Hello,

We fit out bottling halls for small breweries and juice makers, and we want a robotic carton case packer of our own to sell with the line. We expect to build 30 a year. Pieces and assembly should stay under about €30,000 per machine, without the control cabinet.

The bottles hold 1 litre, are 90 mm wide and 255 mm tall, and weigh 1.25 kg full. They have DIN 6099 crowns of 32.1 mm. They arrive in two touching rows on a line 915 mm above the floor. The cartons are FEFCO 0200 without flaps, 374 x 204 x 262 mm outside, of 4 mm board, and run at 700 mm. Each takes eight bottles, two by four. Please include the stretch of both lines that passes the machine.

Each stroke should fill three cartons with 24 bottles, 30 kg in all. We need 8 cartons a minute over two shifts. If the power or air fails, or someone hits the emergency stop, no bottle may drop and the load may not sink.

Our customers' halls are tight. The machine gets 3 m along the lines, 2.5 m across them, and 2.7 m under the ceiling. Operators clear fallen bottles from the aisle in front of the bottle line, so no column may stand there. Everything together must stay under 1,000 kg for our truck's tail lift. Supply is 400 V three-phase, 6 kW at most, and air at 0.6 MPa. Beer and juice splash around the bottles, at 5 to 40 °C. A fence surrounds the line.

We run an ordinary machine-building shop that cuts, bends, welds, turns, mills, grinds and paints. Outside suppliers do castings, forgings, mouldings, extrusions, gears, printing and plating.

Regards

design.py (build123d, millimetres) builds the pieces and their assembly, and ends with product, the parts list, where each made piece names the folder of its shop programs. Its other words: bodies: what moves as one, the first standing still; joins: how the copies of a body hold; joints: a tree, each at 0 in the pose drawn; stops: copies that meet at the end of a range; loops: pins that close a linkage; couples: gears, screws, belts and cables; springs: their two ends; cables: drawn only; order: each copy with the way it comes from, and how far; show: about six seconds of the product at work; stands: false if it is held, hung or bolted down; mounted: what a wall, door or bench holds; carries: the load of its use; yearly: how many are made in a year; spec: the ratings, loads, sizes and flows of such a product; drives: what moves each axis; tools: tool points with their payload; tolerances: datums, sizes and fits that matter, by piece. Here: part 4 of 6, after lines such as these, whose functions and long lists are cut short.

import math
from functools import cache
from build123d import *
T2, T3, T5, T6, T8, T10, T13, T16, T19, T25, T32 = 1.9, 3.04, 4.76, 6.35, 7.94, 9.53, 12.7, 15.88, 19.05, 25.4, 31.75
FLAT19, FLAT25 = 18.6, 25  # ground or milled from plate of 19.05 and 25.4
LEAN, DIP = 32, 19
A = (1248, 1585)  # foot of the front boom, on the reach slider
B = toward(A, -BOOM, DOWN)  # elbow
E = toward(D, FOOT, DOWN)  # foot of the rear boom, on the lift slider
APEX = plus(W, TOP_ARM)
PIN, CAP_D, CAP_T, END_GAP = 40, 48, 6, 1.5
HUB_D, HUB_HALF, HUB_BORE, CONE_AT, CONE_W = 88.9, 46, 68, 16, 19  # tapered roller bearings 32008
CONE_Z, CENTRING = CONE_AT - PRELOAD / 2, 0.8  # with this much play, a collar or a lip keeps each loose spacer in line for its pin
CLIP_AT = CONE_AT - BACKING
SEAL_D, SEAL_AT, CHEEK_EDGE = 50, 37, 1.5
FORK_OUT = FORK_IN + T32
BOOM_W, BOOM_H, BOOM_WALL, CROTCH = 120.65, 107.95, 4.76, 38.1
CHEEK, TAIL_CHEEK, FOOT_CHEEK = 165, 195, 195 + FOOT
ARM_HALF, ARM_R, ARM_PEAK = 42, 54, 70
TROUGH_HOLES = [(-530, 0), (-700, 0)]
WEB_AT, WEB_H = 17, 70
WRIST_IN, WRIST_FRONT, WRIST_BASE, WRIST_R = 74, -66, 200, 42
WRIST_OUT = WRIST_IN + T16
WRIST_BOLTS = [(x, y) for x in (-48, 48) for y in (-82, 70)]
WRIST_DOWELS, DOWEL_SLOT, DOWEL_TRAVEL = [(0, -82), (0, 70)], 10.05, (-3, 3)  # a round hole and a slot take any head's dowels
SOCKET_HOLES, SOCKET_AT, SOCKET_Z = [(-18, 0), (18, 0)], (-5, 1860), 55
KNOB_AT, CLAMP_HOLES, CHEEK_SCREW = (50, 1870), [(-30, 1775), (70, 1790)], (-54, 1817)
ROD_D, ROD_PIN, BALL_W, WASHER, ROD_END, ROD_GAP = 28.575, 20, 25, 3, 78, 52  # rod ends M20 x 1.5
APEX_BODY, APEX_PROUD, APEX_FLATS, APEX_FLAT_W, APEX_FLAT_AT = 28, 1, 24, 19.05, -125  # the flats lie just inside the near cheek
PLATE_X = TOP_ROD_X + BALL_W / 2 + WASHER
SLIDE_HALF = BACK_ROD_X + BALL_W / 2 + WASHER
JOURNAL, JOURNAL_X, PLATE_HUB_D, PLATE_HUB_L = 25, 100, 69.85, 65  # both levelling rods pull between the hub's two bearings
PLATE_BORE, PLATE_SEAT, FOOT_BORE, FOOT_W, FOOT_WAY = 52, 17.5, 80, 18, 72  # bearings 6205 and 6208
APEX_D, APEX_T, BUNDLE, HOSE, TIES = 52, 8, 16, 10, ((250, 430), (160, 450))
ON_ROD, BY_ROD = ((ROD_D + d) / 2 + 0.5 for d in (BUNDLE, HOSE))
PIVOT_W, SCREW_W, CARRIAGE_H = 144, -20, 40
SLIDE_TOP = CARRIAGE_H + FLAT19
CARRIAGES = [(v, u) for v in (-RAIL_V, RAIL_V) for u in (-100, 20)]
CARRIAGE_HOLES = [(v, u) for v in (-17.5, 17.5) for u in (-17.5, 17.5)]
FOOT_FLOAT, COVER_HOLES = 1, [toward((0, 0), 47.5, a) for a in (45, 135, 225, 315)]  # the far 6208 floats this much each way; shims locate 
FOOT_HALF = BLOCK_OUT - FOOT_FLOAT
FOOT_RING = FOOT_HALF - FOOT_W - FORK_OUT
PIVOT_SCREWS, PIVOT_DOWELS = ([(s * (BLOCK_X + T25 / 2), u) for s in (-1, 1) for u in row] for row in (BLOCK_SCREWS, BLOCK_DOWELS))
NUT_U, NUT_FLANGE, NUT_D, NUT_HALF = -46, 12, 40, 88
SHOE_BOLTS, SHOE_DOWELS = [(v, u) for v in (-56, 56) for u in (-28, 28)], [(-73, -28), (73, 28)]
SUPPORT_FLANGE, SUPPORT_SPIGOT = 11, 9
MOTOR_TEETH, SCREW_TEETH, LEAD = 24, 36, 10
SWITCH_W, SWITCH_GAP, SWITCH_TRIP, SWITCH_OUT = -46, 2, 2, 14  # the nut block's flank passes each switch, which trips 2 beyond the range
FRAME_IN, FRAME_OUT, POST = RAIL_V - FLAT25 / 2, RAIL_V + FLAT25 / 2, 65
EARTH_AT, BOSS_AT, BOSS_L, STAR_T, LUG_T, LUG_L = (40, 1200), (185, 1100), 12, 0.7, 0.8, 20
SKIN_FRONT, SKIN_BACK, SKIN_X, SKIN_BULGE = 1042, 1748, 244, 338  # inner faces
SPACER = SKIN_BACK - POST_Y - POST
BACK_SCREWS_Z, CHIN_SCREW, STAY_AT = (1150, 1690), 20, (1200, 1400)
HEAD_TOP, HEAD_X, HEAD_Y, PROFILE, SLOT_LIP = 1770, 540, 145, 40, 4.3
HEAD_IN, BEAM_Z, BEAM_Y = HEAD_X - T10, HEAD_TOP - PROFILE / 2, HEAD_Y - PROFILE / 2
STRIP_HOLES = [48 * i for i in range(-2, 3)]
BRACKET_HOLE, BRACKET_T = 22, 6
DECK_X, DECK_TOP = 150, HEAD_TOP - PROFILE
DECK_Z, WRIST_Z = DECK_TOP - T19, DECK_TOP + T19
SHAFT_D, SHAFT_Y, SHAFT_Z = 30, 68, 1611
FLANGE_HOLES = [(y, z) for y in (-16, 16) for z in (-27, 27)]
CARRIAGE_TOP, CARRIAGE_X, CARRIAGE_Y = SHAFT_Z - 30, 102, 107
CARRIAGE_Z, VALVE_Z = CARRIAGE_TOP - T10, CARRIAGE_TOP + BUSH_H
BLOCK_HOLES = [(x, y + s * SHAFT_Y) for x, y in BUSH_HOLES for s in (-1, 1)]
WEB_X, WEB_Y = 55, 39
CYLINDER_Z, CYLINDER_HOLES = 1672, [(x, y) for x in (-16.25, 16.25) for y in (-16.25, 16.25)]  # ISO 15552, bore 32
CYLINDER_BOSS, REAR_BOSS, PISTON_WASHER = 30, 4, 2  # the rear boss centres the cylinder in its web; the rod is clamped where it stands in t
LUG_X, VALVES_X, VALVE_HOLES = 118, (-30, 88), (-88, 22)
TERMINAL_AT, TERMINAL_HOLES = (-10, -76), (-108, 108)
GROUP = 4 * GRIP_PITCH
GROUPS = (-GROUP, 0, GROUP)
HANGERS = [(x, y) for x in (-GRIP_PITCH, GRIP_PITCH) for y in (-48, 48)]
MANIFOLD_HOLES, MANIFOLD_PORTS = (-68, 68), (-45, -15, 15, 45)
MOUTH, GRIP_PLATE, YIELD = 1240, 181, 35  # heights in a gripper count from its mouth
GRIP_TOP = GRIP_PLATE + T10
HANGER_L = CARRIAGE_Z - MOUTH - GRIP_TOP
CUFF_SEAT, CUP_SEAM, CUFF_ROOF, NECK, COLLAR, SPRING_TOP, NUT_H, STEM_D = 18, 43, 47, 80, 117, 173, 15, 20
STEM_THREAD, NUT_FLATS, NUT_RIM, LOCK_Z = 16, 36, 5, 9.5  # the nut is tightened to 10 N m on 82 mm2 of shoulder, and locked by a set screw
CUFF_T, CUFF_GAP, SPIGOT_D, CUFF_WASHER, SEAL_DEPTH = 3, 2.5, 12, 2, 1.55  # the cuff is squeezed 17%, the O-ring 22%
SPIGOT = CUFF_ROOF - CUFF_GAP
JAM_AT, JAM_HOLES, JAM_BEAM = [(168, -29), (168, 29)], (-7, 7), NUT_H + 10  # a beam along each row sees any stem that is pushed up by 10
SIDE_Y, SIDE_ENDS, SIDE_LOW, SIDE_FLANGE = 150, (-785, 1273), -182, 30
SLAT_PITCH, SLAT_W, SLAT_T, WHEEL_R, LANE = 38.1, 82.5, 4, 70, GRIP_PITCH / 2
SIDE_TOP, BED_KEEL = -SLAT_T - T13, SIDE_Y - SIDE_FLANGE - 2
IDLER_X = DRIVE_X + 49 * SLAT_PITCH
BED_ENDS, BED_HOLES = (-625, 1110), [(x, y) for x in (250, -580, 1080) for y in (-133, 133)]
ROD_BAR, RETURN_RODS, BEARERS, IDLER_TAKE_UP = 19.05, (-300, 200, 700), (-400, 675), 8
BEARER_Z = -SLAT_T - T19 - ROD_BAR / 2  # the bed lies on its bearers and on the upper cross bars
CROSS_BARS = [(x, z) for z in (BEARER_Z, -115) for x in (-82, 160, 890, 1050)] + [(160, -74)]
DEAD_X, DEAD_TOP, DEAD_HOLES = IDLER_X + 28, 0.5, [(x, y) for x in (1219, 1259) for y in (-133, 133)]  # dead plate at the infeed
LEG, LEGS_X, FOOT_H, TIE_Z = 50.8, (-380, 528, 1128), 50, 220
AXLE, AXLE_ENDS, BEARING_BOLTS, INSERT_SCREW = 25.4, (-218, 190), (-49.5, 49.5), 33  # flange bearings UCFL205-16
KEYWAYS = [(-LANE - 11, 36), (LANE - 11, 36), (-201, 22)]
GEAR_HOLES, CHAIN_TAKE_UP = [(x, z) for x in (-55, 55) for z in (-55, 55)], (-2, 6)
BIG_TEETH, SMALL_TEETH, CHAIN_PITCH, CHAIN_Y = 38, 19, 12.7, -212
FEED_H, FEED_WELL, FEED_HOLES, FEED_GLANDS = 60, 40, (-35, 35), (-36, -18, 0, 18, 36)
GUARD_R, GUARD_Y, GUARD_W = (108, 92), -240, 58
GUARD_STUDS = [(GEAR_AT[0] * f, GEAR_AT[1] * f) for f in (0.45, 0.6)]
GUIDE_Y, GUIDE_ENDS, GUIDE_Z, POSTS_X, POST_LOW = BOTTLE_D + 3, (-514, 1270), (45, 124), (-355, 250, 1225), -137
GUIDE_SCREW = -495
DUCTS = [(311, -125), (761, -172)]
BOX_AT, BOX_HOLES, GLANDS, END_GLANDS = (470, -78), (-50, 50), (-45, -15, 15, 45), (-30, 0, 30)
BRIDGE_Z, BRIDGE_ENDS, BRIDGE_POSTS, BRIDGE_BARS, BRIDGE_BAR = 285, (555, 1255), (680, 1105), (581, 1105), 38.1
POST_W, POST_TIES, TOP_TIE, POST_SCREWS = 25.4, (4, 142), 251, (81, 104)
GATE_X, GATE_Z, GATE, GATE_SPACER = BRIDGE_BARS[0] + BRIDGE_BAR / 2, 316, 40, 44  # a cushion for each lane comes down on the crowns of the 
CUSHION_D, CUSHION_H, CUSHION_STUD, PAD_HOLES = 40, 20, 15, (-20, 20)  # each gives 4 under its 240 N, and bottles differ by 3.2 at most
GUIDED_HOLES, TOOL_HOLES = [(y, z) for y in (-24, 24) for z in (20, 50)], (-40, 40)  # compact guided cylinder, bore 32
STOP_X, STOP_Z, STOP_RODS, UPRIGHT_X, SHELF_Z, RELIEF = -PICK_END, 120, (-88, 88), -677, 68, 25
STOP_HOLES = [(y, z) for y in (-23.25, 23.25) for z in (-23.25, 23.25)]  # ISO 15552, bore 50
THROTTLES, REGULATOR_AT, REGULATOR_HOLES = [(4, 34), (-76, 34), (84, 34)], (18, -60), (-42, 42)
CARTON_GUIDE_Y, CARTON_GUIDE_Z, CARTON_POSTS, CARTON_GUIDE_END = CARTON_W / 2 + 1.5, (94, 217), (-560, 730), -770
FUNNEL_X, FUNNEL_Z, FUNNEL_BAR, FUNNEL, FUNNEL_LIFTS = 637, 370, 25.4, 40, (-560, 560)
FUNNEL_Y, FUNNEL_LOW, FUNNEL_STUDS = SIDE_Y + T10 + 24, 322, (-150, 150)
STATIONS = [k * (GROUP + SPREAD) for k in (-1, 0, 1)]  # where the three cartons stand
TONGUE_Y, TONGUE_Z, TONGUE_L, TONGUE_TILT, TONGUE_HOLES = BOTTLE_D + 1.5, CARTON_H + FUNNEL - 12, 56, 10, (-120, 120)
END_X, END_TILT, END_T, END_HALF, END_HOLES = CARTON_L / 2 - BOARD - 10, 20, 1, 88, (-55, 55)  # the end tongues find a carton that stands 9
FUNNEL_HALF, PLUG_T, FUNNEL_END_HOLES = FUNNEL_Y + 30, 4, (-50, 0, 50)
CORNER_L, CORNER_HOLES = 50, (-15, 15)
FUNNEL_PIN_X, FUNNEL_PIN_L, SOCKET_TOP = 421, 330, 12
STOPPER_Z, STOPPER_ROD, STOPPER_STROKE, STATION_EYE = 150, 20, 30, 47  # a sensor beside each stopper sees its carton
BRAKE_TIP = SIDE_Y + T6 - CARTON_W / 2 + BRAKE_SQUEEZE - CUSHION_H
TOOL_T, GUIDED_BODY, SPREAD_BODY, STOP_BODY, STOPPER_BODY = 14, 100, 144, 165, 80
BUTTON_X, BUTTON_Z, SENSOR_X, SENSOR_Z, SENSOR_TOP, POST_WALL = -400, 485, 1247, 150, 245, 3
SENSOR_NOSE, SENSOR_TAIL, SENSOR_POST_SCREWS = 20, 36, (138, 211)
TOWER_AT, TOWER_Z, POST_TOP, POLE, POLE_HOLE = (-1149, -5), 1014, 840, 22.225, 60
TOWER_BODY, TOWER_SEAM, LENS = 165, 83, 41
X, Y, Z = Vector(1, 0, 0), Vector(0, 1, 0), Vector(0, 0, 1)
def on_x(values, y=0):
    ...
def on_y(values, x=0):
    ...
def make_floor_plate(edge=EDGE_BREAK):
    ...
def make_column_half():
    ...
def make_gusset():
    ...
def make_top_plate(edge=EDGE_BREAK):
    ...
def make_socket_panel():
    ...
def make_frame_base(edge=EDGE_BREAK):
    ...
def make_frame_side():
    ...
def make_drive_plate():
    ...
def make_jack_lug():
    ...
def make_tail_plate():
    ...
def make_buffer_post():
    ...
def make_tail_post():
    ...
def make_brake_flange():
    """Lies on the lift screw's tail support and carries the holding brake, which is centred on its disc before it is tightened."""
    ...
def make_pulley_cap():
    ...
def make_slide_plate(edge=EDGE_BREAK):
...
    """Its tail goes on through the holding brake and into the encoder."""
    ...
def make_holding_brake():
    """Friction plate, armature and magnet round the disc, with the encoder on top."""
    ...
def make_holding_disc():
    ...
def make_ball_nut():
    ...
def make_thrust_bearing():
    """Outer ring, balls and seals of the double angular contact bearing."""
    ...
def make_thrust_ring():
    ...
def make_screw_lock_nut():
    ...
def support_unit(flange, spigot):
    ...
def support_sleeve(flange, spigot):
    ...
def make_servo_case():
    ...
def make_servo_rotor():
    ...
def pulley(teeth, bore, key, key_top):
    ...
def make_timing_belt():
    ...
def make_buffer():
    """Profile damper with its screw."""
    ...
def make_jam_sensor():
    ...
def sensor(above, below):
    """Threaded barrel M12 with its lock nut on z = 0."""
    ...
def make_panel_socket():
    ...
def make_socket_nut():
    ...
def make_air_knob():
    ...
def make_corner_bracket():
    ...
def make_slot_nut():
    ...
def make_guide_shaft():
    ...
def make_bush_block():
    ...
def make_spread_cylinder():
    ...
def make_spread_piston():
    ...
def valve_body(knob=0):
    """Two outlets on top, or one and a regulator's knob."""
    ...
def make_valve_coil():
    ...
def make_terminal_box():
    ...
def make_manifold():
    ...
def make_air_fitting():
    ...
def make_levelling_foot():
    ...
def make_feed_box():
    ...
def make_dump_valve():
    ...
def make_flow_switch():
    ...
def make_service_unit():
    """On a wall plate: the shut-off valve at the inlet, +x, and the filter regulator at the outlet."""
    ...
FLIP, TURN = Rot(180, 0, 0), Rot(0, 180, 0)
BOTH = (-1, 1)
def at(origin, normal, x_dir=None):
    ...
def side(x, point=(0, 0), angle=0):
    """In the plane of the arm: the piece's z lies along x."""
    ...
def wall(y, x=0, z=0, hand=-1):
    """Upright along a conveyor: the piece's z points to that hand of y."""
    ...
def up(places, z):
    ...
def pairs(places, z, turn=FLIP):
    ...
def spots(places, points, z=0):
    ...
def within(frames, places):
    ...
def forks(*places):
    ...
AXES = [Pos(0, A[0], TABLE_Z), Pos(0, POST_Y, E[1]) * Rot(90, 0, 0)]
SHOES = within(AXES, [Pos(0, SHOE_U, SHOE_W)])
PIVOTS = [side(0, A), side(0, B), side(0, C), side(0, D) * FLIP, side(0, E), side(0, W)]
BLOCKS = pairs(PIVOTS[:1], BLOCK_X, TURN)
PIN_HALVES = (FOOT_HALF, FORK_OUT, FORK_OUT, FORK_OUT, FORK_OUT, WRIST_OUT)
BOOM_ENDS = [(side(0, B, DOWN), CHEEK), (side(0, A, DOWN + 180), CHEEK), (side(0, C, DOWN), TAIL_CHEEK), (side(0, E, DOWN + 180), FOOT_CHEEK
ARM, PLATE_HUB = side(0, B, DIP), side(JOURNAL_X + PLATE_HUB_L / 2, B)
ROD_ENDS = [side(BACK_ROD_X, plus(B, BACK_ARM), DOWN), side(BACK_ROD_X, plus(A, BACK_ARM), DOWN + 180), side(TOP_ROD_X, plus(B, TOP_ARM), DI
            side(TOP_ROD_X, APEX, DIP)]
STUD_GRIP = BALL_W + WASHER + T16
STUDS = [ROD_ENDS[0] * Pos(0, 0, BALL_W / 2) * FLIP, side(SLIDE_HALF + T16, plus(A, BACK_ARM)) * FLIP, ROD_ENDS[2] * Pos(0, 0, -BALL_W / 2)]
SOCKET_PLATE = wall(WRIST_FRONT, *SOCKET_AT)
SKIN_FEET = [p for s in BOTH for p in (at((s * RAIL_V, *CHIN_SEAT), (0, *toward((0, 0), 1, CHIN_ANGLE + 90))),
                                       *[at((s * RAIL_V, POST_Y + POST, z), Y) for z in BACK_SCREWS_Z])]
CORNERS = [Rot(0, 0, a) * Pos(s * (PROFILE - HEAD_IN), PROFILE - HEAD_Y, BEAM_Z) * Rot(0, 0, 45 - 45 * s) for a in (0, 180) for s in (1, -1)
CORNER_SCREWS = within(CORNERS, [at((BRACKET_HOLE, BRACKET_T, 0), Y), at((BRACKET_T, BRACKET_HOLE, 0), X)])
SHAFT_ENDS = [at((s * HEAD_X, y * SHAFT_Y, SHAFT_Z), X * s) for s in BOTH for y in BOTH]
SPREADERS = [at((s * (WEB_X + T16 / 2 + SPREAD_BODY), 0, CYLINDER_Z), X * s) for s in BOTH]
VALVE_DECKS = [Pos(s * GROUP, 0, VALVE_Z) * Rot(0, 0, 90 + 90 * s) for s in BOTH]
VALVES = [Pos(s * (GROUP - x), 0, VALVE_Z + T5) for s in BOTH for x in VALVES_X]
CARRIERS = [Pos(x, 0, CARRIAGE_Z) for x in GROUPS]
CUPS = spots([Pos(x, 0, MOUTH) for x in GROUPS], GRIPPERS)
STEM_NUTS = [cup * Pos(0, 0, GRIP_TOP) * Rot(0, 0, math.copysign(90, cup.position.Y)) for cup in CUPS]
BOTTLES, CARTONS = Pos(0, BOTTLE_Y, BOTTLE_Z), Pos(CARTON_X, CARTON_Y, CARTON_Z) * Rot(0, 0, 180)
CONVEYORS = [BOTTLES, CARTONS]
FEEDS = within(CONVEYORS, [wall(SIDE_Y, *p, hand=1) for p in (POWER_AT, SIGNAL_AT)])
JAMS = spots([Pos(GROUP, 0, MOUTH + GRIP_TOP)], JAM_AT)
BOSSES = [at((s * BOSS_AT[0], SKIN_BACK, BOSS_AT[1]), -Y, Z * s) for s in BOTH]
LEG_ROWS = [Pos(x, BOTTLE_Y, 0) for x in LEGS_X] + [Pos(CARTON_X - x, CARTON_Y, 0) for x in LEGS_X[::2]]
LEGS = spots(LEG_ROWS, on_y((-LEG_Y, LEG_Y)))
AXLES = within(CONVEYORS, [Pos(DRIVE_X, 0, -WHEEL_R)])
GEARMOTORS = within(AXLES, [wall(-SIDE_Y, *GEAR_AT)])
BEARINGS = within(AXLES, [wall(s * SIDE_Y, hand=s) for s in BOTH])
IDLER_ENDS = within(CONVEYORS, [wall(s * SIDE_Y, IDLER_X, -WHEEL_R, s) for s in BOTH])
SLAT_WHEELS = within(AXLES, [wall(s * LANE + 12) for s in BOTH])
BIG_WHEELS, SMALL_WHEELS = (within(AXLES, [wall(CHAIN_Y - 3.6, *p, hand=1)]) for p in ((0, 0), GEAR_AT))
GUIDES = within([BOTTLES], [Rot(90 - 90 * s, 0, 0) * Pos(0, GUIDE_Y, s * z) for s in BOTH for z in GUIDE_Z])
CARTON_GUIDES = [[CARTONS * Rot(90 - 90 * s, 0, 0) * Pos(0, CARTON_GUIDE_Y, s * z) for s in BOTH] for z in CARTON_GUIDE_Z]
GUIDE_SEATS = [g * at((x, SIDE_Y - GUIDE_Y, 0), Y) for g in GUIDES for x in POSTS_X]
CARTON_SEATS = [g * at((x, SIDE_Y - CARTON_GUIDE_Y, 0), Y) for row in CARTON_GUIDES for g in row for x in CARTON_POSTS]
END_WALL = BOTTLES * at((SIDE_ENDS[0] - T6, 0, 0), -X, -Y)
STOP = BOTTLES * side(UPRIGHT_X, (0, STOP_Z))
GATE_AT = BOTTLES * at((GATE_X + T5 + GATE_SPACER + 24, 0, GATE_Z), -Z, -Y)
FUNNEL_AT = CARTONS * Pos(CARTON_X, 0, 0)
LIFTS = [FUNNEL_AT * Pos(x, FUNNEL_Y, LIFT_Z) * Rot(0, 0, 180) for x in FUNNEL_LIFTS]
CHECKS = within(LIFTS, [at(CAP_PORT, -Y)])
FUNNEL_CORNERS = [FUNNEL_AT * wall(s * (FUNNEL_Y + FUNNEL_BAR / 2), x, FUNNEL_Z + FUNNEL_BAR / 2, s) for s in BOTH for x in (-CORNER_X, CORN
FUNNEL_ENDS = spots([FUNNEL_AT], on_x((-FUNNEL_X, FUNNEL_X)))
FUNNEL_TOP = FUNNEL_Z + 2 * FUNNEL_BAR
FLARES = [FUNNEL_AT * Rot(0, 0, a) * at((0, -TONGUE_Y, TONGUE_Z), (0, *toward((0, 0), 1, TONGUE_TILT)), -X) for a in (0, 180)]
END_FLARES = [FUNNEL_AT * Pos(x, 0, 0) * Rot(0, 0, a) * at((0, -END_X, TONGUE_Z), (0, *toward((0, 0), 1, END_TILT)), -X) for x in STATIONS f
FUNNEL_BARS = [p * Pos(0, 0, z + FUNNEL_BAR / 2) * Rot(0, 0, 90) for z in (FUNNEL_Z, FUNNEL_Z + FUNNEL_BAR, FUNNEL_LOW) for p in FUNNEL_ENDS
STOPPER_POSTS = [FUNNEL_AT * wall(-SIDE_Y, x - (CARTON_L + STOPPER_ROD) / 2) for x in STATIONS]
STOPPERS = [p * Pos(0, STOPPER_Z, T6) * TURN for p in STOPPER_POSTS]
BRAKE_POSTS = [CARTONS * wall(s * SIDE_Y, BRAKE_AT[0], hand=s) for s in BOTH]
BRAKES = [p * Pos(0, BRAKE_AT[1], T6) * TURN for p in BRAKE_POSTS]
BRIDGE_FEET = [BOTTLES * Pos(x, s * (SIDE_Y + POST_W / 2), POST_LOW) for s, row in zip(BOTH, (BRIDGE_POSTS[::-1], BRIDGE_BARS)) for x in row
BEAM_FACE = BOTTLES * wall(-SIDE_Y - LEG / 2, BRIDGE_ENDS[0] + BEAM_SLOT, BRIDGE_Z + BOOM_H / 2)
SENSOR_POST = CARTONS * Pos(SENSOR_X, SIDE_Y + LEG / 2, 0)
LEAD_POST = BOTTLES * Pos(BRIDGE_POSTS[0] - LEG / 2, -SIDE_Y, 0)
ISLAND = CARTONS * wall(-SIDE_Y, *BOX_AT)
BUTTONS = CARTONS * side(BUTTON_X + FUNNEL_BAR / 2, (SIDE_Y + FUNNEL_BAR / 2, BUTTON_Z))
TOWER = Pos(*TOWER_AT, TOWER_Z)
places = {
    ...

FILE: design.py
    # sliders
    "Slide plate": up(AXES, CARRIAGE_H),
    "Carriage screw": spots(spots(AXES, CARRIAGES), CARRIAGE_HOLES, SLIDE_TOP),
    "Shoe screw": spots(SHOES, SHOE_BOLTS, 2 * FLAT19),
    "Shoe dowel": spots(SHOES, SHOE_DOWELS, FLAT19 - 16),
    "Pivot block": BLOCKS,
    "Pivot screw": spots([AXES[0] * Pos(0, 0, CARRIAGE_H) * FLIP], PIVOT_SCREWS),
    "Pivot dowel": spots(AXES[:1], PIVOT_DOWELS, SLIDE_TOP - 16),
    "Foot bearing outer": pairs(PIVOTS[:1], FOOT_HALF - FOOT_W),
    "Foot bearing inner": pairs(PIVOTS[:1], FOOT_HALF - FOOT_W),
    "Locating shim": [BLOCKS[1] * Pos(0, 0, T25 - FOOT_FLOAT - z) for z in (FOOT_W + FOOT_FLOAT, 0)],  # split to suit: they bring the booms in line with the lift's hub
    "Bearing cover": up(BLOCKS, T25),
    "Cover screw": spots(BLOCKS, COVER_HOLES, T25 + T5),
    "Rod bracket": [side(SLIDE_HALF, A)],
    "Lug web": [side(x, E) for x in (WEB_AT, -WEB_AT - T13)],
    # booms, forearm, link and their pivots A, B, C, D, E, W
    "Front cheek": forks(BOOM_ENDS[0][0], BOOM_ENDS[1][0]),
    "Tail cheek": forks(BOOM_ENDS[2][0]),
    "Foot cheek": forks(BOOM_ENDS[3][0]),
    "Crotch": [p * Pos(length, 0, 0) for p, length in BOOM_ENDS],
    "Front tube": [BOOM_ENDS[0][0] * at((CHEEK + CROTCH, 0, 0), X, Z)],
    "Rear tube": [BOOM_ENDS[2][0] * at((TAIL_CHEEK + CROTCH, 0, 0), X, Z)],
    "Forearm side": [ARM * Pos(0, 0, x) for x in (ARM_HALF - T6, -ARM_HALF)],
    "Forearm top": [ARM],
    "Forearm bottom": [ARM * at((0, -ARM_R, 0), Y)],
    "Cable trough": [ARM * at((0, ARM_R, 0), Y)],
    "Trough screw": spots([ARM * at((0, ARM_R, 0), Y)], TROUGH_HOLES, T2),
    "Link web": [side(x, A, DIP) for x in (WEB_AT, -WEB_AT - T13)],
    "Hub": PIVOTS,
    "Circlip": pairs(PIVOTS, CLIP_AT),
    "Backing ring": pairs(PIVOTS, CLIP_AT),
    "Bearing cup": pairs(PIVOTS, CONE_AT),
    "Bearing cone": pairs(PIVOTS, CONE_Z),
    "Cone spacer": up(PIVOTS, -CONE_Z),
    "Lip seal": pairs(PIVOTS, SEAL_AT),
    "Seal ring": pairs(PIVOTS[:5], CONE_Z + CONE_W),
    "Wrist ring": pairs(PIVOTS[5:], CONE_Z + CONE_W),
    "Foot ring": pairs(PIVOTS[:1], FORK_OUT + FOOT_RING / 2),
    "Foot pin": up(PIVOTS[:1], FOOT_HALF),
    "Elbow pin": up(PIVOTS[1:2], FORK_OUT),
    "Pin": up(PIVOTS[2:5], FORK_OUT),
    "Wrist pin": up(PIVOTS[5:], WRIST_OUT),
    "Pin cap": [p * FLIP * Pos(0, 0, half) for p, half in zip(PIVOTS, PIN_HALVES)],
    "Pin bolt": [p * FLIP * Pos(0, 0, half + CAP_T) for p, half in zip(PIVOTS, PIN_HALVES)],
    # levelling
    "Elbow plate": [side(PLATE_X, B)],
    "Plate hub": [PLATE_HUB],
    "Plate circlip": pairs([PLATE_HUB], PLATE_SEAT),
    "Plate bearing outer": pairs([PLATE_HUB], PLATE_SEAT),
    "Plate bearing inner": pairs([PLATE_HUB], PLATE_SEAT),
    "Plate spacer": [PLATE_HUB],
    "Journal cap": [side(JOURNAL_X + PLATE_HUB_L, B)],
    "Journal bolt": [side(JOURNAL_X + PLATE_HUB_L + CAP_T, B)],
    "Upright rod": [ROD_ENDS[0] * at((ROD_GAP, 0, 0), X)],
    "Top rod": [ROD_ENDS[2] * at((ROD_GAP, 0, 0), X)],
    "Rod eye": ROD_ENDS[::2],
    "Rod ball": ROD_ENDS[::2],
    "Rod lock nut": within(ROD_ENDS[::2], [at((ROD_GAP - 10, 0, 0), X)]),
    "Left eye": ROD_ENDS[1::2],
    "Left ball": ROD_ENDS[1::2],
    "Left lock nut": within(ROD_ENDS[1::2], [at((ROD_GAP - 10, 0, 0), X)]),
    "Rod stud": STUDS,
    "Rod washer": [STUDS[0] * Pos(0, 0, BALL_W), STUDS[1] * Pos(0, 0, T16), STUDS[2] * Pos(0, 0, BALL_W), side(WRIST_OUT, APEX), side(WRIST_OUT + WASHER, APEX)],
    "Stud nut": up(STUDS, STUD_GRIP) + up(ROD_ENDS[3:], BALL_W / 2),
    "Long tie": [ROD_ENDS[1] * at((u, 0, 0), X, Z) for u in TIES[0]],
    "Cable tie": [ROD_ENDS[2] * at((u, 0, 0), X, Z) for u in TIES[1]],
    # wrist
    "Wrist base": [Pos(0, 0, DECK_TOP)],
    "Wrist cheek": [side(WRIST_IN)],
    "Near wrist cheek": [side(-WRIST_IN)],
    "Cheek screw": [side(-WRIST_OUT, CHEEK_SCREW) * FLIP],
    "Wrist front": [wall(WRIST_FRONT + T10)],
    "Apex collar": [side(WRIST_IN - APEX_T, APEX)],
    "Apex pin": [side(WRIST_IN - APEX_T, APEX)],
    "Apex cap": [side(-WRIST_OUT - APEX_PROUD, APEX) * FLIP],
    "Apex screw": [side(-WRIST_OUT - APEX_PROUD - APEX_T, APEX) * FLIP],
    "Socket plate": [SOCKET_PLATE],
    "Socket plate screw": spots([SOCKET_PLATE], SOCKET_HOLES, T3),
    "Air distributor": [wall(WRIST_FRONT, *KNOB_AT)],
    "Wrist bolt": spots([Pos()], WRIST_BOLTS, WRIST_Z),
    "Wrist dowel": spots([Pos()], WRIST_DOWELS, DECK_TOP - 12),
    # housing
    "Near cap": [Pos()],
    "Far cap": [Pos()],
    "Housing front": [Pos()],
    "Housing brow": [Pos()],
    "Housing stay": [side(FRAME_OUT, STAY_AT)],
    "Stay screw": [side(FRAME_IN, STAY_AT) * FLIP],
    "Side screw": [side(SKIN_BULGE + T2, STAY_AT)],
    "Housing back": [wall(SKIN_BACK, hand=1), wall(SKIN_BACK + T2)],
    "Housing spacer": SKIN_FEET,
    "Earth boss": BOSSES,
    "Housing screw": up(SKIN_FEET, SPACER + T2),
    # head frame
    "Deck": [Pos(0, 0, DECK_Z)],
    "Long beam": [at((0, s * BEAM_Y, BEAM_Z), X) for s in BOTH],
    "Cross beam": [at((s * (HEAD_IN - PROFILE / 2), 0, BEAM_Z), Y) for s in BOTH],
    "Nut strip": [at((0, s * BEAM_Y, DECK_TOP + SLOT_LIP), -Z) for s in BOTH] + [at((s * (HEAD_IN - SLOT_LIP), 0, BEAM_Z), X * s) for s in BOTH],
    "Deck screw": spots([at((0, s * BEAM_Y, DECK_Z), -Z) for s in BOTH], on_x(STRIP_HOLES)),
    "Corner bracket": CORNERS,
    "Corner screw": CORNER_SCREWS,
    "Slot nut": up(CORNER_SCREWS, -BRACKET_T - SLOT_LIP),
    "End plate": [side(-HEAD_X), side(HEAD_IN)],
    "End plate bolt": spots([at((s * HEAD_X, 0, BEAM_Z), X * s) for s in BOTH], on_x(STRIP_HOLES)),
    "Shaft flange": [p * FLIP for p in up(SHAFT_ENDS, -T10)],
    "Flange bolt": spots(SHAFT_ENDS, FLANGE_HOLES),
    "Guide shaft": [at((0, s * SHAFT_Y, SHAFT_Z), X) for s in BOTH],
    "Shaft bolt": SHAFT_ENDS,
    "Centre web": [at((s * (WEB_X - T16 / 2), 0, CARRIAGE_TOP), X * s, Y * s) for s in BOTH],
    "Web top screw": [Pos(s * WEB_X, y * WEB_Y, DECK_TOP) for s in BOTH for y in BOTH],
    "Web foot screw": [at((s * WEB_X, y * WEB_Y, CARRIAGE_Z), -Z) for s in BOTH for y in BOTH],
    "Spread cylinder": SPREADERS,
    "Spread piston": SPREADERS,
    "Cylinder screw": spots([p * FLIP for p in SPREADERS], CYLINDER_HOLES, SPREAD_BODY + T16),
    "Piston nut": [at((s * (GROUP - LUG_X + x), 0, CYLINDER_Z), X * s) for s in BOTH for x in (-5 - PISTON_WASHER, T5 + PISTON_WASHER)],
    "Piston washer": [at((s * (GROUP - LUG_X + x), 0, CYLINDER_Z), X * s) for s in BOTH for x in (-PISTON_WASHER, T5)],
    "Terminal box": [Pos(*TERMINAL_AT, DECK_Z)],
    "Terminal screw": spots([at((*TERMINAL_AT, DECK_Z - 5), -Z)], on_x(TERMINAL_HOLES)),
    # carriages and grippers
    "Carriage plate": CARRIERS[::2],
    "Centre plate": CARRIERS[1:2],
    "Bush block": spots(CARRIERS[::2], on_y((-SHAFT_Y, SHAFT_Y)), T10),
    "Valve deck": VALVE_DECKS,
    "Block screw": spots(VALVE_DECKS, BLOCK_HOLES, T5),
    "Grip valve": VALVES[::2],
    "Grip valve coil": VALVES[::2],
    "Spread valve": VALVES[1::2],
    "Spread valve coil": VALVES[1::2],
    "Valve screw": spots(VALVES, on_y(VALVE_HOLES), 6),
    "Manifold": CARRIERS,
    "Manifold screw": spots([p * FLIP for p in CARRIERS], on_x(MANIFOLD_HOLES), 20),
    "Hanger": spots(CARRIERS, HANGERS, -HANGER_L),
    "Hanger top screw": spots(CARRIERS, HANGERS, T10),
    "Hanger foot screw": spots([p * FLIP for p in CARRIERS], HANGERS, HANGER_L + T10),
    "Gripper plate": [Pos(x, 0, MOUTH + GRIP_PLATE) for x in GROUPS],
    "Jam sensor": JAMS,
    "Jam sensor screw": spots([p * FLIP for p in JAMS], on_y(JAM_HOLES), T10),
    "Stem bush": CUPS,
    "Gripper spring": up(CUPS, COLLAR),
    "Stem": CUPS,
    "Stem nut": STEM_NUTS,
    "Stem set screw": within(STEM_NUTS, [at((NUT_FLATS / 2, 0, LOCK_Z), X)]),
    "Air fitting": up(CUPS, GRIP_TOP + NUT_H),
    "Bell seal": up(CUPS, NECK - SEAL_DEPTH / 2),
    "Bell": CUPS,
    "Cuff": CUPS,
    "Cuff washer": up(CUPS, SPIGOT - CUFF_WASHER),
    "Cuff screw": [p * FLIP for p in up(CUPS, SPIGOT - CUFF_WASHER)],
    "Mouth ring": CUPS,
    # conveyors
    "Drive side": CONVEYORS,
    "Plain side": CONVEYORS,
    "Long leg": up(LEGS[:6], FOOT_H + T16),
    "Short leg": up(LEGS[6:], FOOT_H + T16),
    "Leg tie": within(LEG_ROWS, [at((0, LEG - SIDE_Y, TIE_Z), Y)]),
    "Foot plate": up(LEGS, FOOT_H),
    "Levelling foot": LEGS,
    "Foot nut": up(LEGS, FOOT_H - 8),
    "Return rod": spots(within(CONVEYORS, [wall(SIDE_Y - T3)]), on_x(RETURN_RODS, -2 * WHEEL_R - ROD_BAR / 2)),
    "Bed bearer": spots(within(CONVEYORS, [wall(SIDE_Y - T3)]), on_x(BEARERS, BEARER_Z)),
    "Feed box": FEEDS,
    "Feed box screw": spots([p * FLIP for p in FEEDS], on_x(FEED_HOLES), T3),
    "Cross bar": spots(within(CONVEYORS, [wall(SIDE_Y - T3)]), CROSS_BARS),
    "Cross bar bolt": within(CONVEYORS, [wall(s * SIDE_Y, x, z, s) for s in BOTH for x, z in CROSS_BARS]),
    "Chain bed": up(CONVEYORS, SIDE_TOP),
    "Bed washer": spots(CONVEYORS, BED_HOLES, -SLAT_T),
    "Bed screw": spots(CONVEYORS, BED_HOLES, 1.6 - SLAT_T),
    "Bed nut": [p * FLIP for p in spots(CONVEYORS, BED_HOLES, SIDE_TOP - T3)],
    "Dead plate": up(CONVEYORS, DEAD_TOP - T3),
    "Dead plate spacer": spots(CONVEYORS, DEAD_HOLES, SIDE_TOP),
    "Dead plate screw": spots(CONVEYORS, DEAD_HOLES, DEAD_TOP),
    "Dead plate nut": [p * FLIP for p in spots(CONVEYORS, DEAD_HOLES, SIDE_TOP - T3)],
    "Drive shaft": AXLES,
    "Slat key": spots(AXLES, on_y([y for y, _ in KEYWAYS[:2]]), AXLE / 2 - 4),
    "Sprocket key": spots(AXLES, [(0, KEYWAYS[2][0])], AXLE / 2 - 4),
    "Slat sprocket": SLAT_WHEELS,
    "Big sprocket": BIG_WHEELS,
    "Small sprocket": SMALL_WHEELS,
    "Sprocket set screw": within(SLAT_WHEELS, [at((0, AXLE / 2 + 13, 34), Y)]) + within(BIG_WHEELS, [at((0, AXLE / 2 + 13, 19), Y)]) + within(SMALL_WHEELS,
        [at((0, 23.5, 19), Y)]),
    "Bearing housing": BEARINGS,
    "Bearing insert": BEARINGS,
    "Insert set screw": within(BEARINGS, [at((0, AXLE / 2 + 6, INSERT_SCREW), Y)]),
    "Bearing bolt": spots(BEARINGS, on_x(BEARING_BOLTS), 13),
    "Bearing nut": spots([p * FLIP for p in BEARINGS], on_x(BEARING_BOLTS), T3),
    "Idler spindle": within(CONVEYORS, [wall(0, IDLER_X, -WHEEL_R)]),
    "Idler drum": within(CONVEYORS, [wall(0, IDLER_X, -WHEEL_R)]),
    "Idler washer": IDLER_ENDS,
    "Idler bolt": up(IDLER_ENDS, 2),
    "Slat chain": within(CONVEYORS, [wall(s * LANE) for s in BOTH]),
    "Motor plate": within(AXLES, [wall(-SIDE_Y)]),
    "Gearmotor case": GEARMOTORS,
    "Gearmotor shaft": GEARMOTORS,
    "Gearmotor washer": spots(GEARMOTORS, GEAR_HOLES, T6),
    "Gearmotor bolt": spots(GEARMOTORS, GEAR_HOLES, T6 + 1.6),
    "Roller chain": within(AXLES, [wall(CHAIN_Y)]),
    "Guard stud": spots(within(AXLES, [wall(-SIDE_Y - T6)]), GUARD_STUDS),
    "Guard back": within(AXLES, [wall(GUARD_Y + GUARD_W + T2)]),
    "Guard spacer": spots(within(AXLES, [wall(GUARD_Y + GUARD_W)]), GUARD_STUDS),
    "Guard rim": within(AXLES, [wall(GUARD_Y + GUARD_W)]),
    "Guard face": within(AXLES, [wall(GUARD_Y + T2)]),

    "Guard screw": spots(within(AXLES, [wall(GUARD_Y)]), GUARD_STUDS),
    # bottle guides, bridge and end stop
    "Guide post": within([BOTTLES], [wall(s * SIDE_Y, x, hand=s) for s in BOTH for x in POSTS_X]),
    "Guide rail": GUIDES,
    "Guide strip": GUIDES,
    "Guide screw": within(GUIDES, [at((GUIDE_SCREW, 19, 0), Y)]),
    "Guide stud": [g * at((x, 80 + tip, 0), Y) for g in GUIDES for x, tip in zip(POSTS_X, (7, 7, 2))] + up(CARTON_SEATS, 80.5 + CARTON_GUIDE_Y - SIDE_Y),
    "Guide inner nut": up(GUIDE_SEATS + CARTON_SEATS, -6.8),
    "Guide outer nut": up(GUIDE_SEATS + CARTON_SEATS, T6),
    "Side brace": [BOTTLES * wall(y) for y in (-SIDE_Y, SIDE_Y + T6)],
    "Cable duct": [BOTTLES * Pos(x, -SIDE_Y, z) * Rot(0, 0, 180) for x, z in DUCTS],
    "Junction box": [BOTTLES * wall(-SIDE_Y, *BOX_AT)],
    "Junction box screw": [BOTTLES * wall(T3 - SIDE_Y, BOX_AT[0] + x, BOX_AT[1], 1) for x in BOX_HOLES],
    "Bridge post": BRIDGE_FEET[1:],
    "End post": BRIDGE_FEET[:1],
    "End post screw": spots([BRIDGE_FEET[0] * wall(-POST_W / 2, z=-POST_LOW)], on_y(POST_SCREWS)),
    "Post tie": [LEAD_POST * Pos(0, 0, z) for z in POST_TIES],
    "Top tie": [LEAD_POST * Pos(0, 0, TOP_TIE)],
    "Bridge beam": [BOTTLES * side(BRIDGE_ENDS[0], (-SIDE_Y, BRIDGE_Z + BOOM_H / 2))],
    "Beam washer": [BEAM_FACE],
    "Beam bolt": up([BEAM_FACE], 2),
    "Beam nut": up([BEAM_FACE * FLIP], T2),
    "Bridge bar": [BOTTLES * at((x, LEG / 2 - SIDE_Y, BRIDGE_Z + BRIDGE_BAR / 2), Y) for x in BRIDGE_BARS],
    "Lane divider": [BOTTLES * wall(T2 / 2)],
    "Neck guide": [BOTTLES * wall(y) for y in (-GUIDE_Y, GUIDE_Y + T2)],
    "Gate bracket": [BOTTLES * side(GATE_X)],
    "Guided cylinder": [GATE_AT, *LIFTS],
    "Gate slide": [GATE_AT],
    "Gate spacer": spots([GATE_AT * at((0, 24, 0), Y)], GUIDED_HOLES),
    "Gate screw": spots([GATE_AT * at((0, 24, 0), Y)], GUIDED_HOLES, GATE_SPACER + T5),
    "Bottle sensor": spots([BOTTLES], on_y((-LANE, LANE), BRIDGE_BARS[0]), BRIDGE_Z + BRIDGE_BAR),
    "Gate pad": up([GATE_AT], TOOL_T),
    "Pad screw": spots([GATE_AT], on_x(PAD_HOLES), TOOL_T + T19),
    "Cushion": spots([GATE_AT], on_x((-LANE, LANE)), TOOL_T + T19) + up(BRAKES, BRAKE_TIP),
    "End wall": [BOTTLES * side(SIDE_ENDS[0] - T6)],
    "Stop bracket": [BOTTLES],
    "Stop gusset": [BOTTLES * wall(y, UPRIGHT_X, SHELF_Z) for y in (-110, 110 + T5)],
    "Stop cylinder": [STOP],
    "Stop piston": [STOP],
    "Stop cylinder screw": spots([STOP], STOP_HOLES, T6),
    "Rod bush": spots([STOP * FLIP], on_x(STOP_RODS)),
    "Bush clip": spots([STOP], on_x(STOP_RODS), T6 + 0.15),
    "Stop rod": [BOTTLES * at((STOP_X - T8, y, STOP_Z), -X) for y in STOP_RODS],
    "Stop plate": [BOTTLES * side(STOP_X - T8)],
    "Stop plate screw": spots([BOTTLES * side(STOP_X)], on_x((0, *STOP_RODS), STOP_Z)),
    "Throttle": [END_WALL * Pos(-y, z) for y, z in THROTTLES],
    "Filter regulator": [END_WALL * Pos(-REGULATOR_AT[0], REGULATOR_AT[1])],
    "Regulator screw": spots([END_WALL * Pos(-REGULATOR_AT[0], REGULATOR_AT[1])], on_x(REGULATOR_HOLES), 4),
    # carton guides, funnel and signals
    "Carton post": within([CARTONS], [wall(s * SIDE_Y, x, hand=s) for s in BOTH for x in CARTON_POSTS]),
    "Carton rod": CARTON_GUIDES[0],
    "Carton rail": CARTON_GUIDES[1][:1],
    "Long carton rail": CARTON_GUIDES[1][1:],
    "Lift bracket": [FUNNEL_AT * wall(SIDE_Y, x, hand=1) for x in FUNNEL_LIFTS],
    "Funnel slide": LIFTS,
    "Check valve": CHECKS,
    "Lift cylinder screw": spots(within(LIFTS, [at((0, 24 + T10, 0), Y)]), GUIDED_HOLES),
    "Funnel rail": spots([FUNNEL_AT], on_y((FUNNEL_Y, -FUNNEL_Y)), FUNNEL_Z + FUNNEL_BAR / 2),
    "Funnel screw": spots(LIFTS, on_x(TOOL_HOLES), FUNNEL + TOOL_T + T2),
    "Funnel corner": FUNNEL_CORNERS,
    "Funnel corner screw": spots(FUNNEL_CORNERS, on_x(CORNER_HOLES), T10),
    "Funnel corner nut": spots([p * FLIP for p in FUNNEL_CORNERS], on_x(CORNER_HOLES), FUNNEL_BAR),
    "Funnel end": FUNNEL_BARS[:2],
    "Funnel bar": FUNNEL_BARS[2:],
    "Tube plug": within(FUNNEL_BARS, [at((s * FUNNEL_HALF, 0, 0), X * s) for s in BOTH]),
    "Funnel stud": spots(FUNNEL_ENDS, on_y(FUNNEL_STUDS), FUNNEL_TOP + 10),
    "Funnel nut": [p for z in (FUNNEL_TOP, FUNNEL_Z - 6.8, FUNNEL_LOW + FUNNEL_BAR, FUNNEL_LOW - 6.8) for p in spots(FUNNEL_ENDS, on_y(FUNNEL_STUDS), z)],
    "Tongue bar": spots(FLARES, [(0, TONGUE_L - T25 / 2)], -T3 - T8),
    "Tongue": spots(FLARES, on_x(STATIONS), -T3),
    "End bar": spots(END_FLARES, [(0, TONGUE_L - T13 / 2)], -END_T - T8 / 2),
    "End tongue": up(END_FLARES, -END_T),
    "Tongue screw": spots(spots(FLARES, on_x(STATIONS)), on_x(TONGUE_HOLES, TONGUE_L - T25 / 2)),
    "End tongue screw": spots(END_FLARES, on_x(END_HOLES, TONGUE_L - T13 / 2)),
    "Funnel pin": [FUNNEL_AT * Pos(FUNNEL_PIN_X, -FUNNEL_Y, FUNNEL_Z)],
    "Pin socket": [FUNNEL_AT * Pos(FUNNEL_PIN_X, 0, 0)],
    "Stopper post": STOPPER_POSTS,
    "Stopper cylinder": STOPPERS,
    "Stopper rod": STOPPERS,
    "Stopper screw": spots(STOPPERS + BRAKES, CYLINDER_HOLES, T6),
    "Brake post": BRAKE_POSTS,
    "Brake cylinder": BRAKES,
    "Brake rod": BRAKES,
    "Valve island": [ISLAND],
    "Island screw": spots([ISLAND * FLIP], on_x(BOX_HOLES), T3),
    "Button post": [CARTONS * Pos(BUTTON_X, SIDE_Y + FUNNEL_BAR / 2, POST_LOW)],
    "Button box": [BUTTONS],
    "Stop button": spots([BUTTONS], on_y((-24, 24)), 52),
    "Button box screw": spots([BUTTONS * FLIP], on_y((-30, 30)), FUNNEL_BAR),
    "Sensor post": up([SENSOR_POST], POST_LOW),
    "Sensor post screw": spots([SENSOR_POST * side(LEG / 2)], on_y(SENSOR_POST_SCREWS)),
    "Post plug": up([SENSOR_POST], SENSOR_TOP),
    "Carton sensor": [CARTONS * wall(SIDE_Y, SENSOR_X, SENSOR_Z), *[p * Pos(STATION_EYE, STOPPER_Z, 0) * TURN for p in STOPPER_POSTS]],
    "Tower foot": [Pos(*TOWER_AT, 0)],
    "Tower post": [Pos(*TOWER_AT, T10)],
    "Post cap": [Pos(*TOWER_AT, POST_TOP)],
    "Tower pole": [Pos(*TOWER_AT, POST_TOP)],
    "Grommet": [Pos(*TOWER_AT, T10) * at((0, LEG / 2, POLE_HOLE), Y), CARTONS * wall(SIDE_Y + LEG, SENSOR_X, SENSOR_Z, 1)],
    "Tower body": [TOWER],
    "Tower set screw": [TOWER * at((0, POLE / 2 + 6, 14), Y)],
    "Green lens": up([TOWER], TOWER_BODY),
    "Amber lens": up([TOWER], TOWER_BODY + LENS),
    "Red lens": up([TOWER], TOWER_BODY + 2 * LENS),
    "Tower cap": up([TOWER], TOWER_BODY + 3 * LENS),
}


def copies(name, shape):
    return [place * shape for place in places[name]]


if __name__ == "__main__":
    assembly = Compound(children=[
        *copies("Floor plate", make_floor_plate()),  # Floor plate
        *copies("Column half", make_column_half()),  # Column half
        *copies("Gusset", make_gusset()),  # Gusset
        *copies("Top plate", make_top_plate()),  # Top plate
        *copies("Socket panel", make_socket_panel()),  # Socket panel
        *copies("Panel screw", make_button_screw(6, 10)),  # Panel screw
        *copies("Service unit", make_service_unit()),  # Service unit
        *copies("Service unit screw", make_cap_screw(6, 12)),  # Service unit screw
        *copies("Air inlet", make_panel_socket()),  # Air inlet
        *copies("Power socket", make_panel_socket()),  # Power socket
        *copies("Signal socket", make_panel_socket()),  # Signal socket
        *copies("Socket nut", make_socket_nut()),  # Socket nut
        *copies("Dump valve", make_dump_valve()),  # Dump valve
        *copies("Dump valve screw", make_cap_screw(6, 16)),  # Dump valve screw
        *copies("Dump valve nut", make_lock_nut(6, 10, 5.2, 7)),  # Dump valve nut
        *copies("Flow switch", make_flow_switch()),  # Flow switch
        *copies("Flow switch screw", make_cap_screw(6, 16)),  # Flow switch screw
        *copies("Lock washer", make_ring(11, 6.4, STAR_T)),  # Lock washer
        *copies("Earth lug", make_earth_lug()),  # Earth lug
        *copies("Earth screw", make_button_screw(6, 10)),  # Earth screw
        *copies("Earth nut", make_nut(6, 10, 5.2)),  # Earth nut
        *copies("Frame base", make_frame_base()),  # Frame base
        *copies("Frame side", make_frame_side()),  # Frame side
        *copies("Frame dowel", make_dowel(8, 40)),  # Frame dowel
        *copies("Frame screw", make_cap_screw(10, 45)),  # Frame screw
        *copies("Frame foot screw", make_flat_screw(10, 40)),  # Frame foot screw
        *copies("Drive plate", make_drive_plate()),  # Drive plate
        *copies("Tail plate", make_tail_plate()),  # Tail plate
        *copies("Jack lug", make_jack_lug()),  # Jack lug
        *copies("Jack screw", make_hex_bolt(8, 35)),  # Jack screw
        *copies("Jack nut", make_nut(8, 13, 6.8)),  # Jack nut
        *copies("Cable cleat", make_cable_cleat()),  # Cable cleat
        *copies("Cleat screw", make_cap_screw(6, 35)),  # Cleat screw
        *copies("Base bolt", make_cap_screw(12, 40)),  # Base bolt
        *copies("Rail", make_rail()),  # Rail
        *copies("Rail screw", make_cap_screw(6, 25)),  # Rail screw
        *copies("Rail carriage", make_rail_carriage()),  # Rail carriage
        *copies("Servo case", make_servo_case()),  # Servo case
        *copies("Servo rotor", make_servo_rotor()),  # Servo rotor
        *copies("Servo screw", make_cap_screw(8, 40)),  # Servo screw
        *copies("Servo washer", make_ring(16, 8.4, 1.6)),  # Servo washer
        *copies("Servo nut", make_lock_nut(8, 13, 6.8, 9.2)),  # Servo nut
        *copies("Reach screw", make_reach_screw()),  # Reach screw
        *copies("Lift screw", make_lift_screw()),  # Lift screw
        *copies("Ball nut", make_ball_nut()),  # Ball nut
        *copies("Nut block", make_nut_block()),  # Nut block
        *copies("Nut shoe", make_nut_shoe()),  # Nut shoe
        *copies("Nut screw", make_cap_screw(6, 30)),  # Nut screw
        *copies("Fixed support", make_thrust_bearing()),  # Fixed support
        *copies("Fixed support ring", make_thrust_ring()),  # Fixed support ring
        *copies("Fixed support screw", make_cap_screw(6, 40)),  # Fixed support screw
        *copies("Screw lock nut", make_screw_lock_nut()),  # Screw lock nut
        *copies("Tail support", support_unit(SUPPORT_FLANGE, SUPPORT_SPIGOT)),  # Tail support
        *copies("Tail support ring", support_sleeve(SUPPORT_FLANGE, SUPPORT_SPIGOT)),  # Tail support ring
        *copies("Tail support screw", make_cap_screw(6, 25)),  # Tail support screw
        *copies("Brake flange", make_brake_flange()),  # Brake flange
        *copies("Brake flange screw", make_flat_screw(6, 35)),  # Brake flange screw
        *copies("Holding brake", make_holding_brake()),  # Holding brake
        *copies("Holding disc", make_holding_disc()),  # Holding disc
        *copies("Holding brake screw", make_cap_screw(5, 55)),  # Holding brake screw
        *copies("Screw key", make_key(5, 5, 18)),  # Screw key
        *copies("Motor key", make_key(6, 6, 18)),  # Motor key
        *copies("Screw pulley", pulley(SCREW_TEETH, 17, 5, 10.5)),  # Screw pulley
        *copies("Motor pulley", pulley(MOTOR_TEETH, 22, 6, 13.5)),  # Motor pulley
        *copies("Pulley set screw", make_stud(6, 10)),  # Pulley set screw
        *copies("Pulley cap", make_pulley_cap()),  # Pulley cap
        *copies("Pulley cap screw", make_cap_screw(6, 16)),  # Pulley cap screw
        *copies("Timing belt", make_timing_belt()),  # Timing belt
        *copies("Buffer post", make_buffer_post()),  # Buffer post
        *copies("Tail post", make_tail_post()),  # Tail post
        *copies("Buffer", make_buffer()),  # Buffer
        *copies("Limit switch", sensor(SWITCH_OUT, FRAME_OUT - NUT_HALF - SWITCH_GAP)),  # Limit switch
        *copies("Slide plate", make_slide_plate()),  # Slide plate
        *copies("Carriage screw", make_cap_screw(6, 25)),  # Carriage screw
        *copies("Shoe screw", make_cap_screw(10, 35)),  # Shoe screw
        *copies("Shoe dowel", make_dowel(10, 32)),  # Shoe dowel
        *copies("Pivot block", make_pivot_block()),  # Pivot block
        *copies("Pivot screw", make_flat_screw(10, 40)),  # Pivot screw
        *copies("Pivot dowel", make_dowel(8, 32)),  # Pivot dowel
        *copies("Foot bearing outer", make_ring(FOOT_BORE, 54.1, FOOT_W)),  # Foot bearing outer
        *copies("Foot bearing inner", make_ring(54, PIN, FOOT_W)),  # Foot bearing inner
        *copies("Locating shim", make_ring(FOOT_BORE - 0.1, 63, FOOT_FLOAT)),  # Locating shim
        *copies("Bearing cover", make_bearing_cover()),  # Bearing cover
        *copies("Cover screw", make_flat_screw(5, 16)),  # Cover screw
        *copies("Rod bracket", make_rod_bracket()),  # Rod bracket
        *copies("Lug web", make_lug_web()),  # Lug web
        *copies("Front cheek", make_front_cheek()),  # Front cheek
        *copies("Tail cheek", make_tail_cheek()),  # Tail cheek
        *copies("Foot cheek", make_foot_cheek()),  # Foot cheek
        *copies("Crotch", make_crotch()),  # Crotch
        *copies("Front tube", make_front_tube()),  # Front tube
        *copies("Rear tube", make_rear_tube()),  # Rear tube
        *copies("Forearm side", make_forearm_side()),  # Forearm side
        *copies("Forearm top", make_forearm_top()),  # Forearm top
        *copies("Forearm bottom", make_forearm_bottom()),  # Forearm bottom
        *copies("Cable trough", make_cable_trough()),  # Cable trough
        *copies("Trough screw", make_button_screw(6, 10)),  # Trough screw
        *copies("Link web", make_link_web()),  # Link web
        *copies("Hub", make_hub()),  # Hub
        *copies("Circlip", circlip(HUB_BORE)),  # Circlip
        *copies("Backing ring", make_backing_ring()),  # Backing ring
        *copies("Bearing cup", make_bearing_cup()),  # Bearing cup
        *copies("Bearing cone", make_bearing_cone()),  # Bearing cone
        *copies("Cone spacer", make_cone_spacer()),  # Cone spacer
        *copies("Lip seal", make_lip_seal()),  # Lip seal
        *copies("Seal ring", make_seal_ring()),  # Seal ring
        *copies("Wrist ring", make_wrist_ring()),  # Wrist ring
        *copies("Foot ring", make_foot_ring()),  # Foot ring
        *copies("Foot pin", make_foot_pin()),  # Foot pin
        *copies("Elbow pin", make_elbow_pin()),  # Elbow pin
        *copies("Pin", make_pin()),  # Pin
        *copies("Wrist pin", make_wrist_pin()),  # Wrist pin
        *copies("Pin cap", make_pin_cap()),  # Pin cap
        *copies("Pin bolt", make_hex_bolt(12, 25)),  # Pin bolt
        *copies("Elbow plate", make_elbow_plate()),  # Elbow plate
        *copies("Plate hub", make_plate_hub()),  # Plate hub
        *copies("Plate circlip", circlip(PLATE_BORE)),  # Plate circlip
        *copies("Plate bearing outer", make_ring(PLATE_BORE, 33.7, 15)),  # Plate bearing outer
        *copies("Plate bearing inner", make_ring(33.6, JOURNAL, 15)),  # Plate bearing inner
        *copies("Plate spacer", make_plate_spacer()),  # Plate spacer
        *copies("Journal cap", make_journal_cap()),  # Journal cap
        *copies("Journal bolt", make_hex_bolt(10, 25)),  # Journal bolt
        *copies("Upright rod", make_upright_rod()),  # Upright rod
        *copies("Top rod", make_top_rod()),  # Top rod
        *copies("Rod eye", make_rod_eye()),  # Rod eye
        *copies("Rod ball", make_rod_ball()),  # Rod ball
        *copies("Rod lock nut", make_nut(20, 30, 10)),  # Rod lock nut
        *copies("Left eye", make_rod_eye()),  # Left eye
        *copies("Left ball", make_rod_ball()),  # Left ball
        *copies("Left lock nut", make_nut(20, 30, 10)),  # Left lock nut
        *copies("Rod stud", make_rod_stud()),  # Rod stud
        *copies("Rod washer", make_ring(37, 21, WASHER)),  # Rod washer
        *copies("Stud nut", make_nut(20, 30, 18)),  # Stud nut
        *copies("Long tie", cable_tie((-BY_ROD, 0, HOSE / 2))),  # Long tie
        *copies("Cable tie", cable_tie()),  # Cable tie
        *copies("Wrist base", make_wrist_base()),  # Wrist base
        *copies("Wrist cheek", make_wrist_cheek()),  # Wrist cheek
        *copies("Near wrist cheek", make_near_wrist_cheek()),  # Near wrist cheek
        *copies("Cheek screw", make_hex_bolt(6, 12)),  # Cheek screw
        *copies("Wrist front", make_wrist_front()),  # Wrist front
        *copies("Apex collar", make_apex_collar()),  # Apex collar
        *copies("Apex pin", make_apex_pin()),  # Apex pin
        *copies("Apex cap", make_apex_cap()),  # Apex cap
        *copies("Apex screw", make_flat_screw(10, 25)),  # Apex screw
        *copies("Socket plate", make_socket_plate()),  # Socket plate
        *copies("Socket plate screw", make_hex_bolt(6, 12)),  # Socket plate screw
        *copies("Air distributor", make_air_knob()),  # Air distributor
        *copies("Wrist bolt", make_cap_screw(12, 35)),  # Wrist bolt
        *copies("Wrist dowel", make_dowel(10, 24)),  # Wrist dowel
        *copies("Near cap", make_near_cap()),  # Near cap
        *copies("Far cap", make_far_cap()),  # Far cap
        *copies("Housing front", make_housing_front()),  # Housing front
        *copies("Housing brow", make_housing_brow()),  # Housing brow
        *copies("Housing stay", make_housing_stay()),  # Housing stay
        *copies("Stay screw", make_cap_screw(6, 35)),  # Stay screw
        *copies("Side screw", make_button_screw(6, 12)),  # Side screw
        *copies("Housing back", make_housing_back()),  # Housing back
        *copies("Housing spacer", make_housing_spacer()),  # Housing spacer
        *copies("Earth boss", make_earth_boss()),  # Earth boss
        *copies("Housing screw", make_button_screw(6, 40)),  # Housing screw
        *copies("Deck", make_deck()),  # Deck
        *copies("Long beam", make_long_beam()),  # Long beam
        *copies("Cross beam", make_cross_beam()),  # Cross beam
        *copies("Nut strip", make_nut_strip()),  # Nut strip
        *copies("Deck screw", make_cap_screw(8, 30)),  # Deck screw
        *copies("Corner bracket", make_corner_bracket()),  # Corner bracket
        *copies("Corner screw", make_cap_screw(8, 16)),  # Corner screw
        *copies("Slot nut", make_slot_nut()),  # Slot nut
        *copies("End plate", make_end_plate()),  # End plate
        *copies("End plate bolt", make_hex_bolt(8, 20)),  # End plate bolt
        *copies("Shaft flange", make_shaft_flange()),  # Shaft flange
        *copies("Flange bolt", make_hex_bolt(8, 25)),  # Flange bolt
        *copies("Guide shaft", make_guide_shaft()),  # Guide shaft
        *copies("Shaft bolt", make_hex_bolt(12, 30)),  # Shaft bolt
        *copies("Centre web", make_centre_web()),  # Centre web
        *copies("Web top screw", make_flat_screw(8, 35)),  # Web top screw
        *copies("Web foot screw", make_cap_screw(8, 25)),  # Web foot screw
        *copies("Spread cylinder", make_spread_cylinder()),  # Spread cylinder
        *copies("Spread piston", make_spread_piston()),  # Spread piston
        *copies("Cylinder screw", make_cap_screw(6, 30)),  # Cylinder screw
        *copies("Piston nut", make_nut(10, 16, 5)),  # Piston nut
        *copies("Piston washer", make_ring(20, 10.5, PISTON_WASHER)),  # Piston washer
        *copies("Terminal box", make_terminal_box()),  # Terminal box
        *copies("Terminal screw", make_cap_screw(5, 16)),  # Terminal screw
        *copies("Carriage plate", make_carriage_plate()),  # Carriage plate
        *copies("Centre plate", make_centre_plate()),  # Centre plate
        *copies("Bush block", make_bush_block()),  # Bush block
        *copies("Valve deck", make_valve_deck()),  # Valve deck
        *copies("Block screw", make_cap_screw(6, 75)),  # Block screw
        *copies("Grip valve", valve_body(knob=18)),  # Grip valve
        *copies("Grip valve coil", make_valve_coil()),  # Grip valve coil
        *copies("Spread valve", valve_body()),  # Spread valve
        *copies("Spread valve coil", make_valve_coil()),  # Spread valve coil
        *copies("Valve screw", make_cap_screw(4, 10)),  # Valve screw
        *copies("Manifold", make_manifold()),  # Manifold
        *copies("Manifold screw", make_cap_screw(5, 30)),  # Manifold screw
        *copies("Hanger", make_hanger()),  # Hanger
        *copies("Hanger top screw", make_cap_screw(8, 25)),  # Hanger top screw
        *copies("Hanger foot screw", make_cap_screw(8, 25)),  # Hanger foot screw
        *copies("Gripper plate", make_gripper_plate()),  # Gripper plate
        *copies("Jam sensor", make_jam_sensor()),  # Jam sensor
        *copies("Jam sensor screw", make_cap_screw(4, 16)),  # Jam sensor screw
        *copies("Stem bush", make_stem_bush()),  # Stem bush
        *copies("Gripper spring", make_gripper_spring()),  # Gripper spring
        *copies("Stem", make_stem()),  # Stem
        *copies("Stem nut", make_stem_nut()),  # Stem nut
        *copies("Stem set screw", make_stud(4, 10)),  # Stem set screw
        *copies("Air fitting", make_air_fitting()),  # Air fitting
        *copies("Bell seal", make_o_ring()),  # Bell seal
        *copies("Bell", make_bell()),  # Bell
        *copies("Cuff", make_cuff()),  # Cuff
        *copies("Cuff washer", make_ring(24, 8.4, CUFF_WASHER)),  # Cuff washer
        *copies("Cuff screw", make_button_screw(8, 12)),  # Cuff screw
        *copies("Mouth ring", make_mouth_ring()),  # Mouth ring
        *copies("Drive side", make_drive_side()),  # Drive side
        *copies("Plain side", make_plain_side()),  # Plain side
        *copies("Long leg", make_long_leg()),  # Long leg
        *copies("Short leg", make_short_leg()),  # Short leg
        *copies("Leg tie", make_leg_tie()),  # Leg tie
        *copies("Foot plate", make_foot_plate()),  # Foot plate
        *copies("Levelling foot", make_levelling_foot()),  # Levelling foot
        *copies("Foot nut", make_nut(16, 24, 8)),  # Foot nut
        *copies("Return rod", make_return_rod()),  # Return rod
        *copies("Bed bearer", make_bed_bearer()),  # Bed bearer
        *copies("Feed box", make_feed_box()),  # Feed box
        *copies("Feed box screw", make_cap_screw(5, 12)),  # Feed box screw
        *copies("Cross bar", make_cross_bar()),  # Cross bar
        *copies("Cross bar bolt", make_hex_bolt(8, 20)),  # Cross bar bolt
        *copies("Chain bed", make_chain_bed()),  # Chain bed
        *copies("Bed washer", make_ring(18, 6.4, 1.6)),  # Bed washer
        *copies("Bed screw", make_button_screw(6, 25)),  # Bed screw
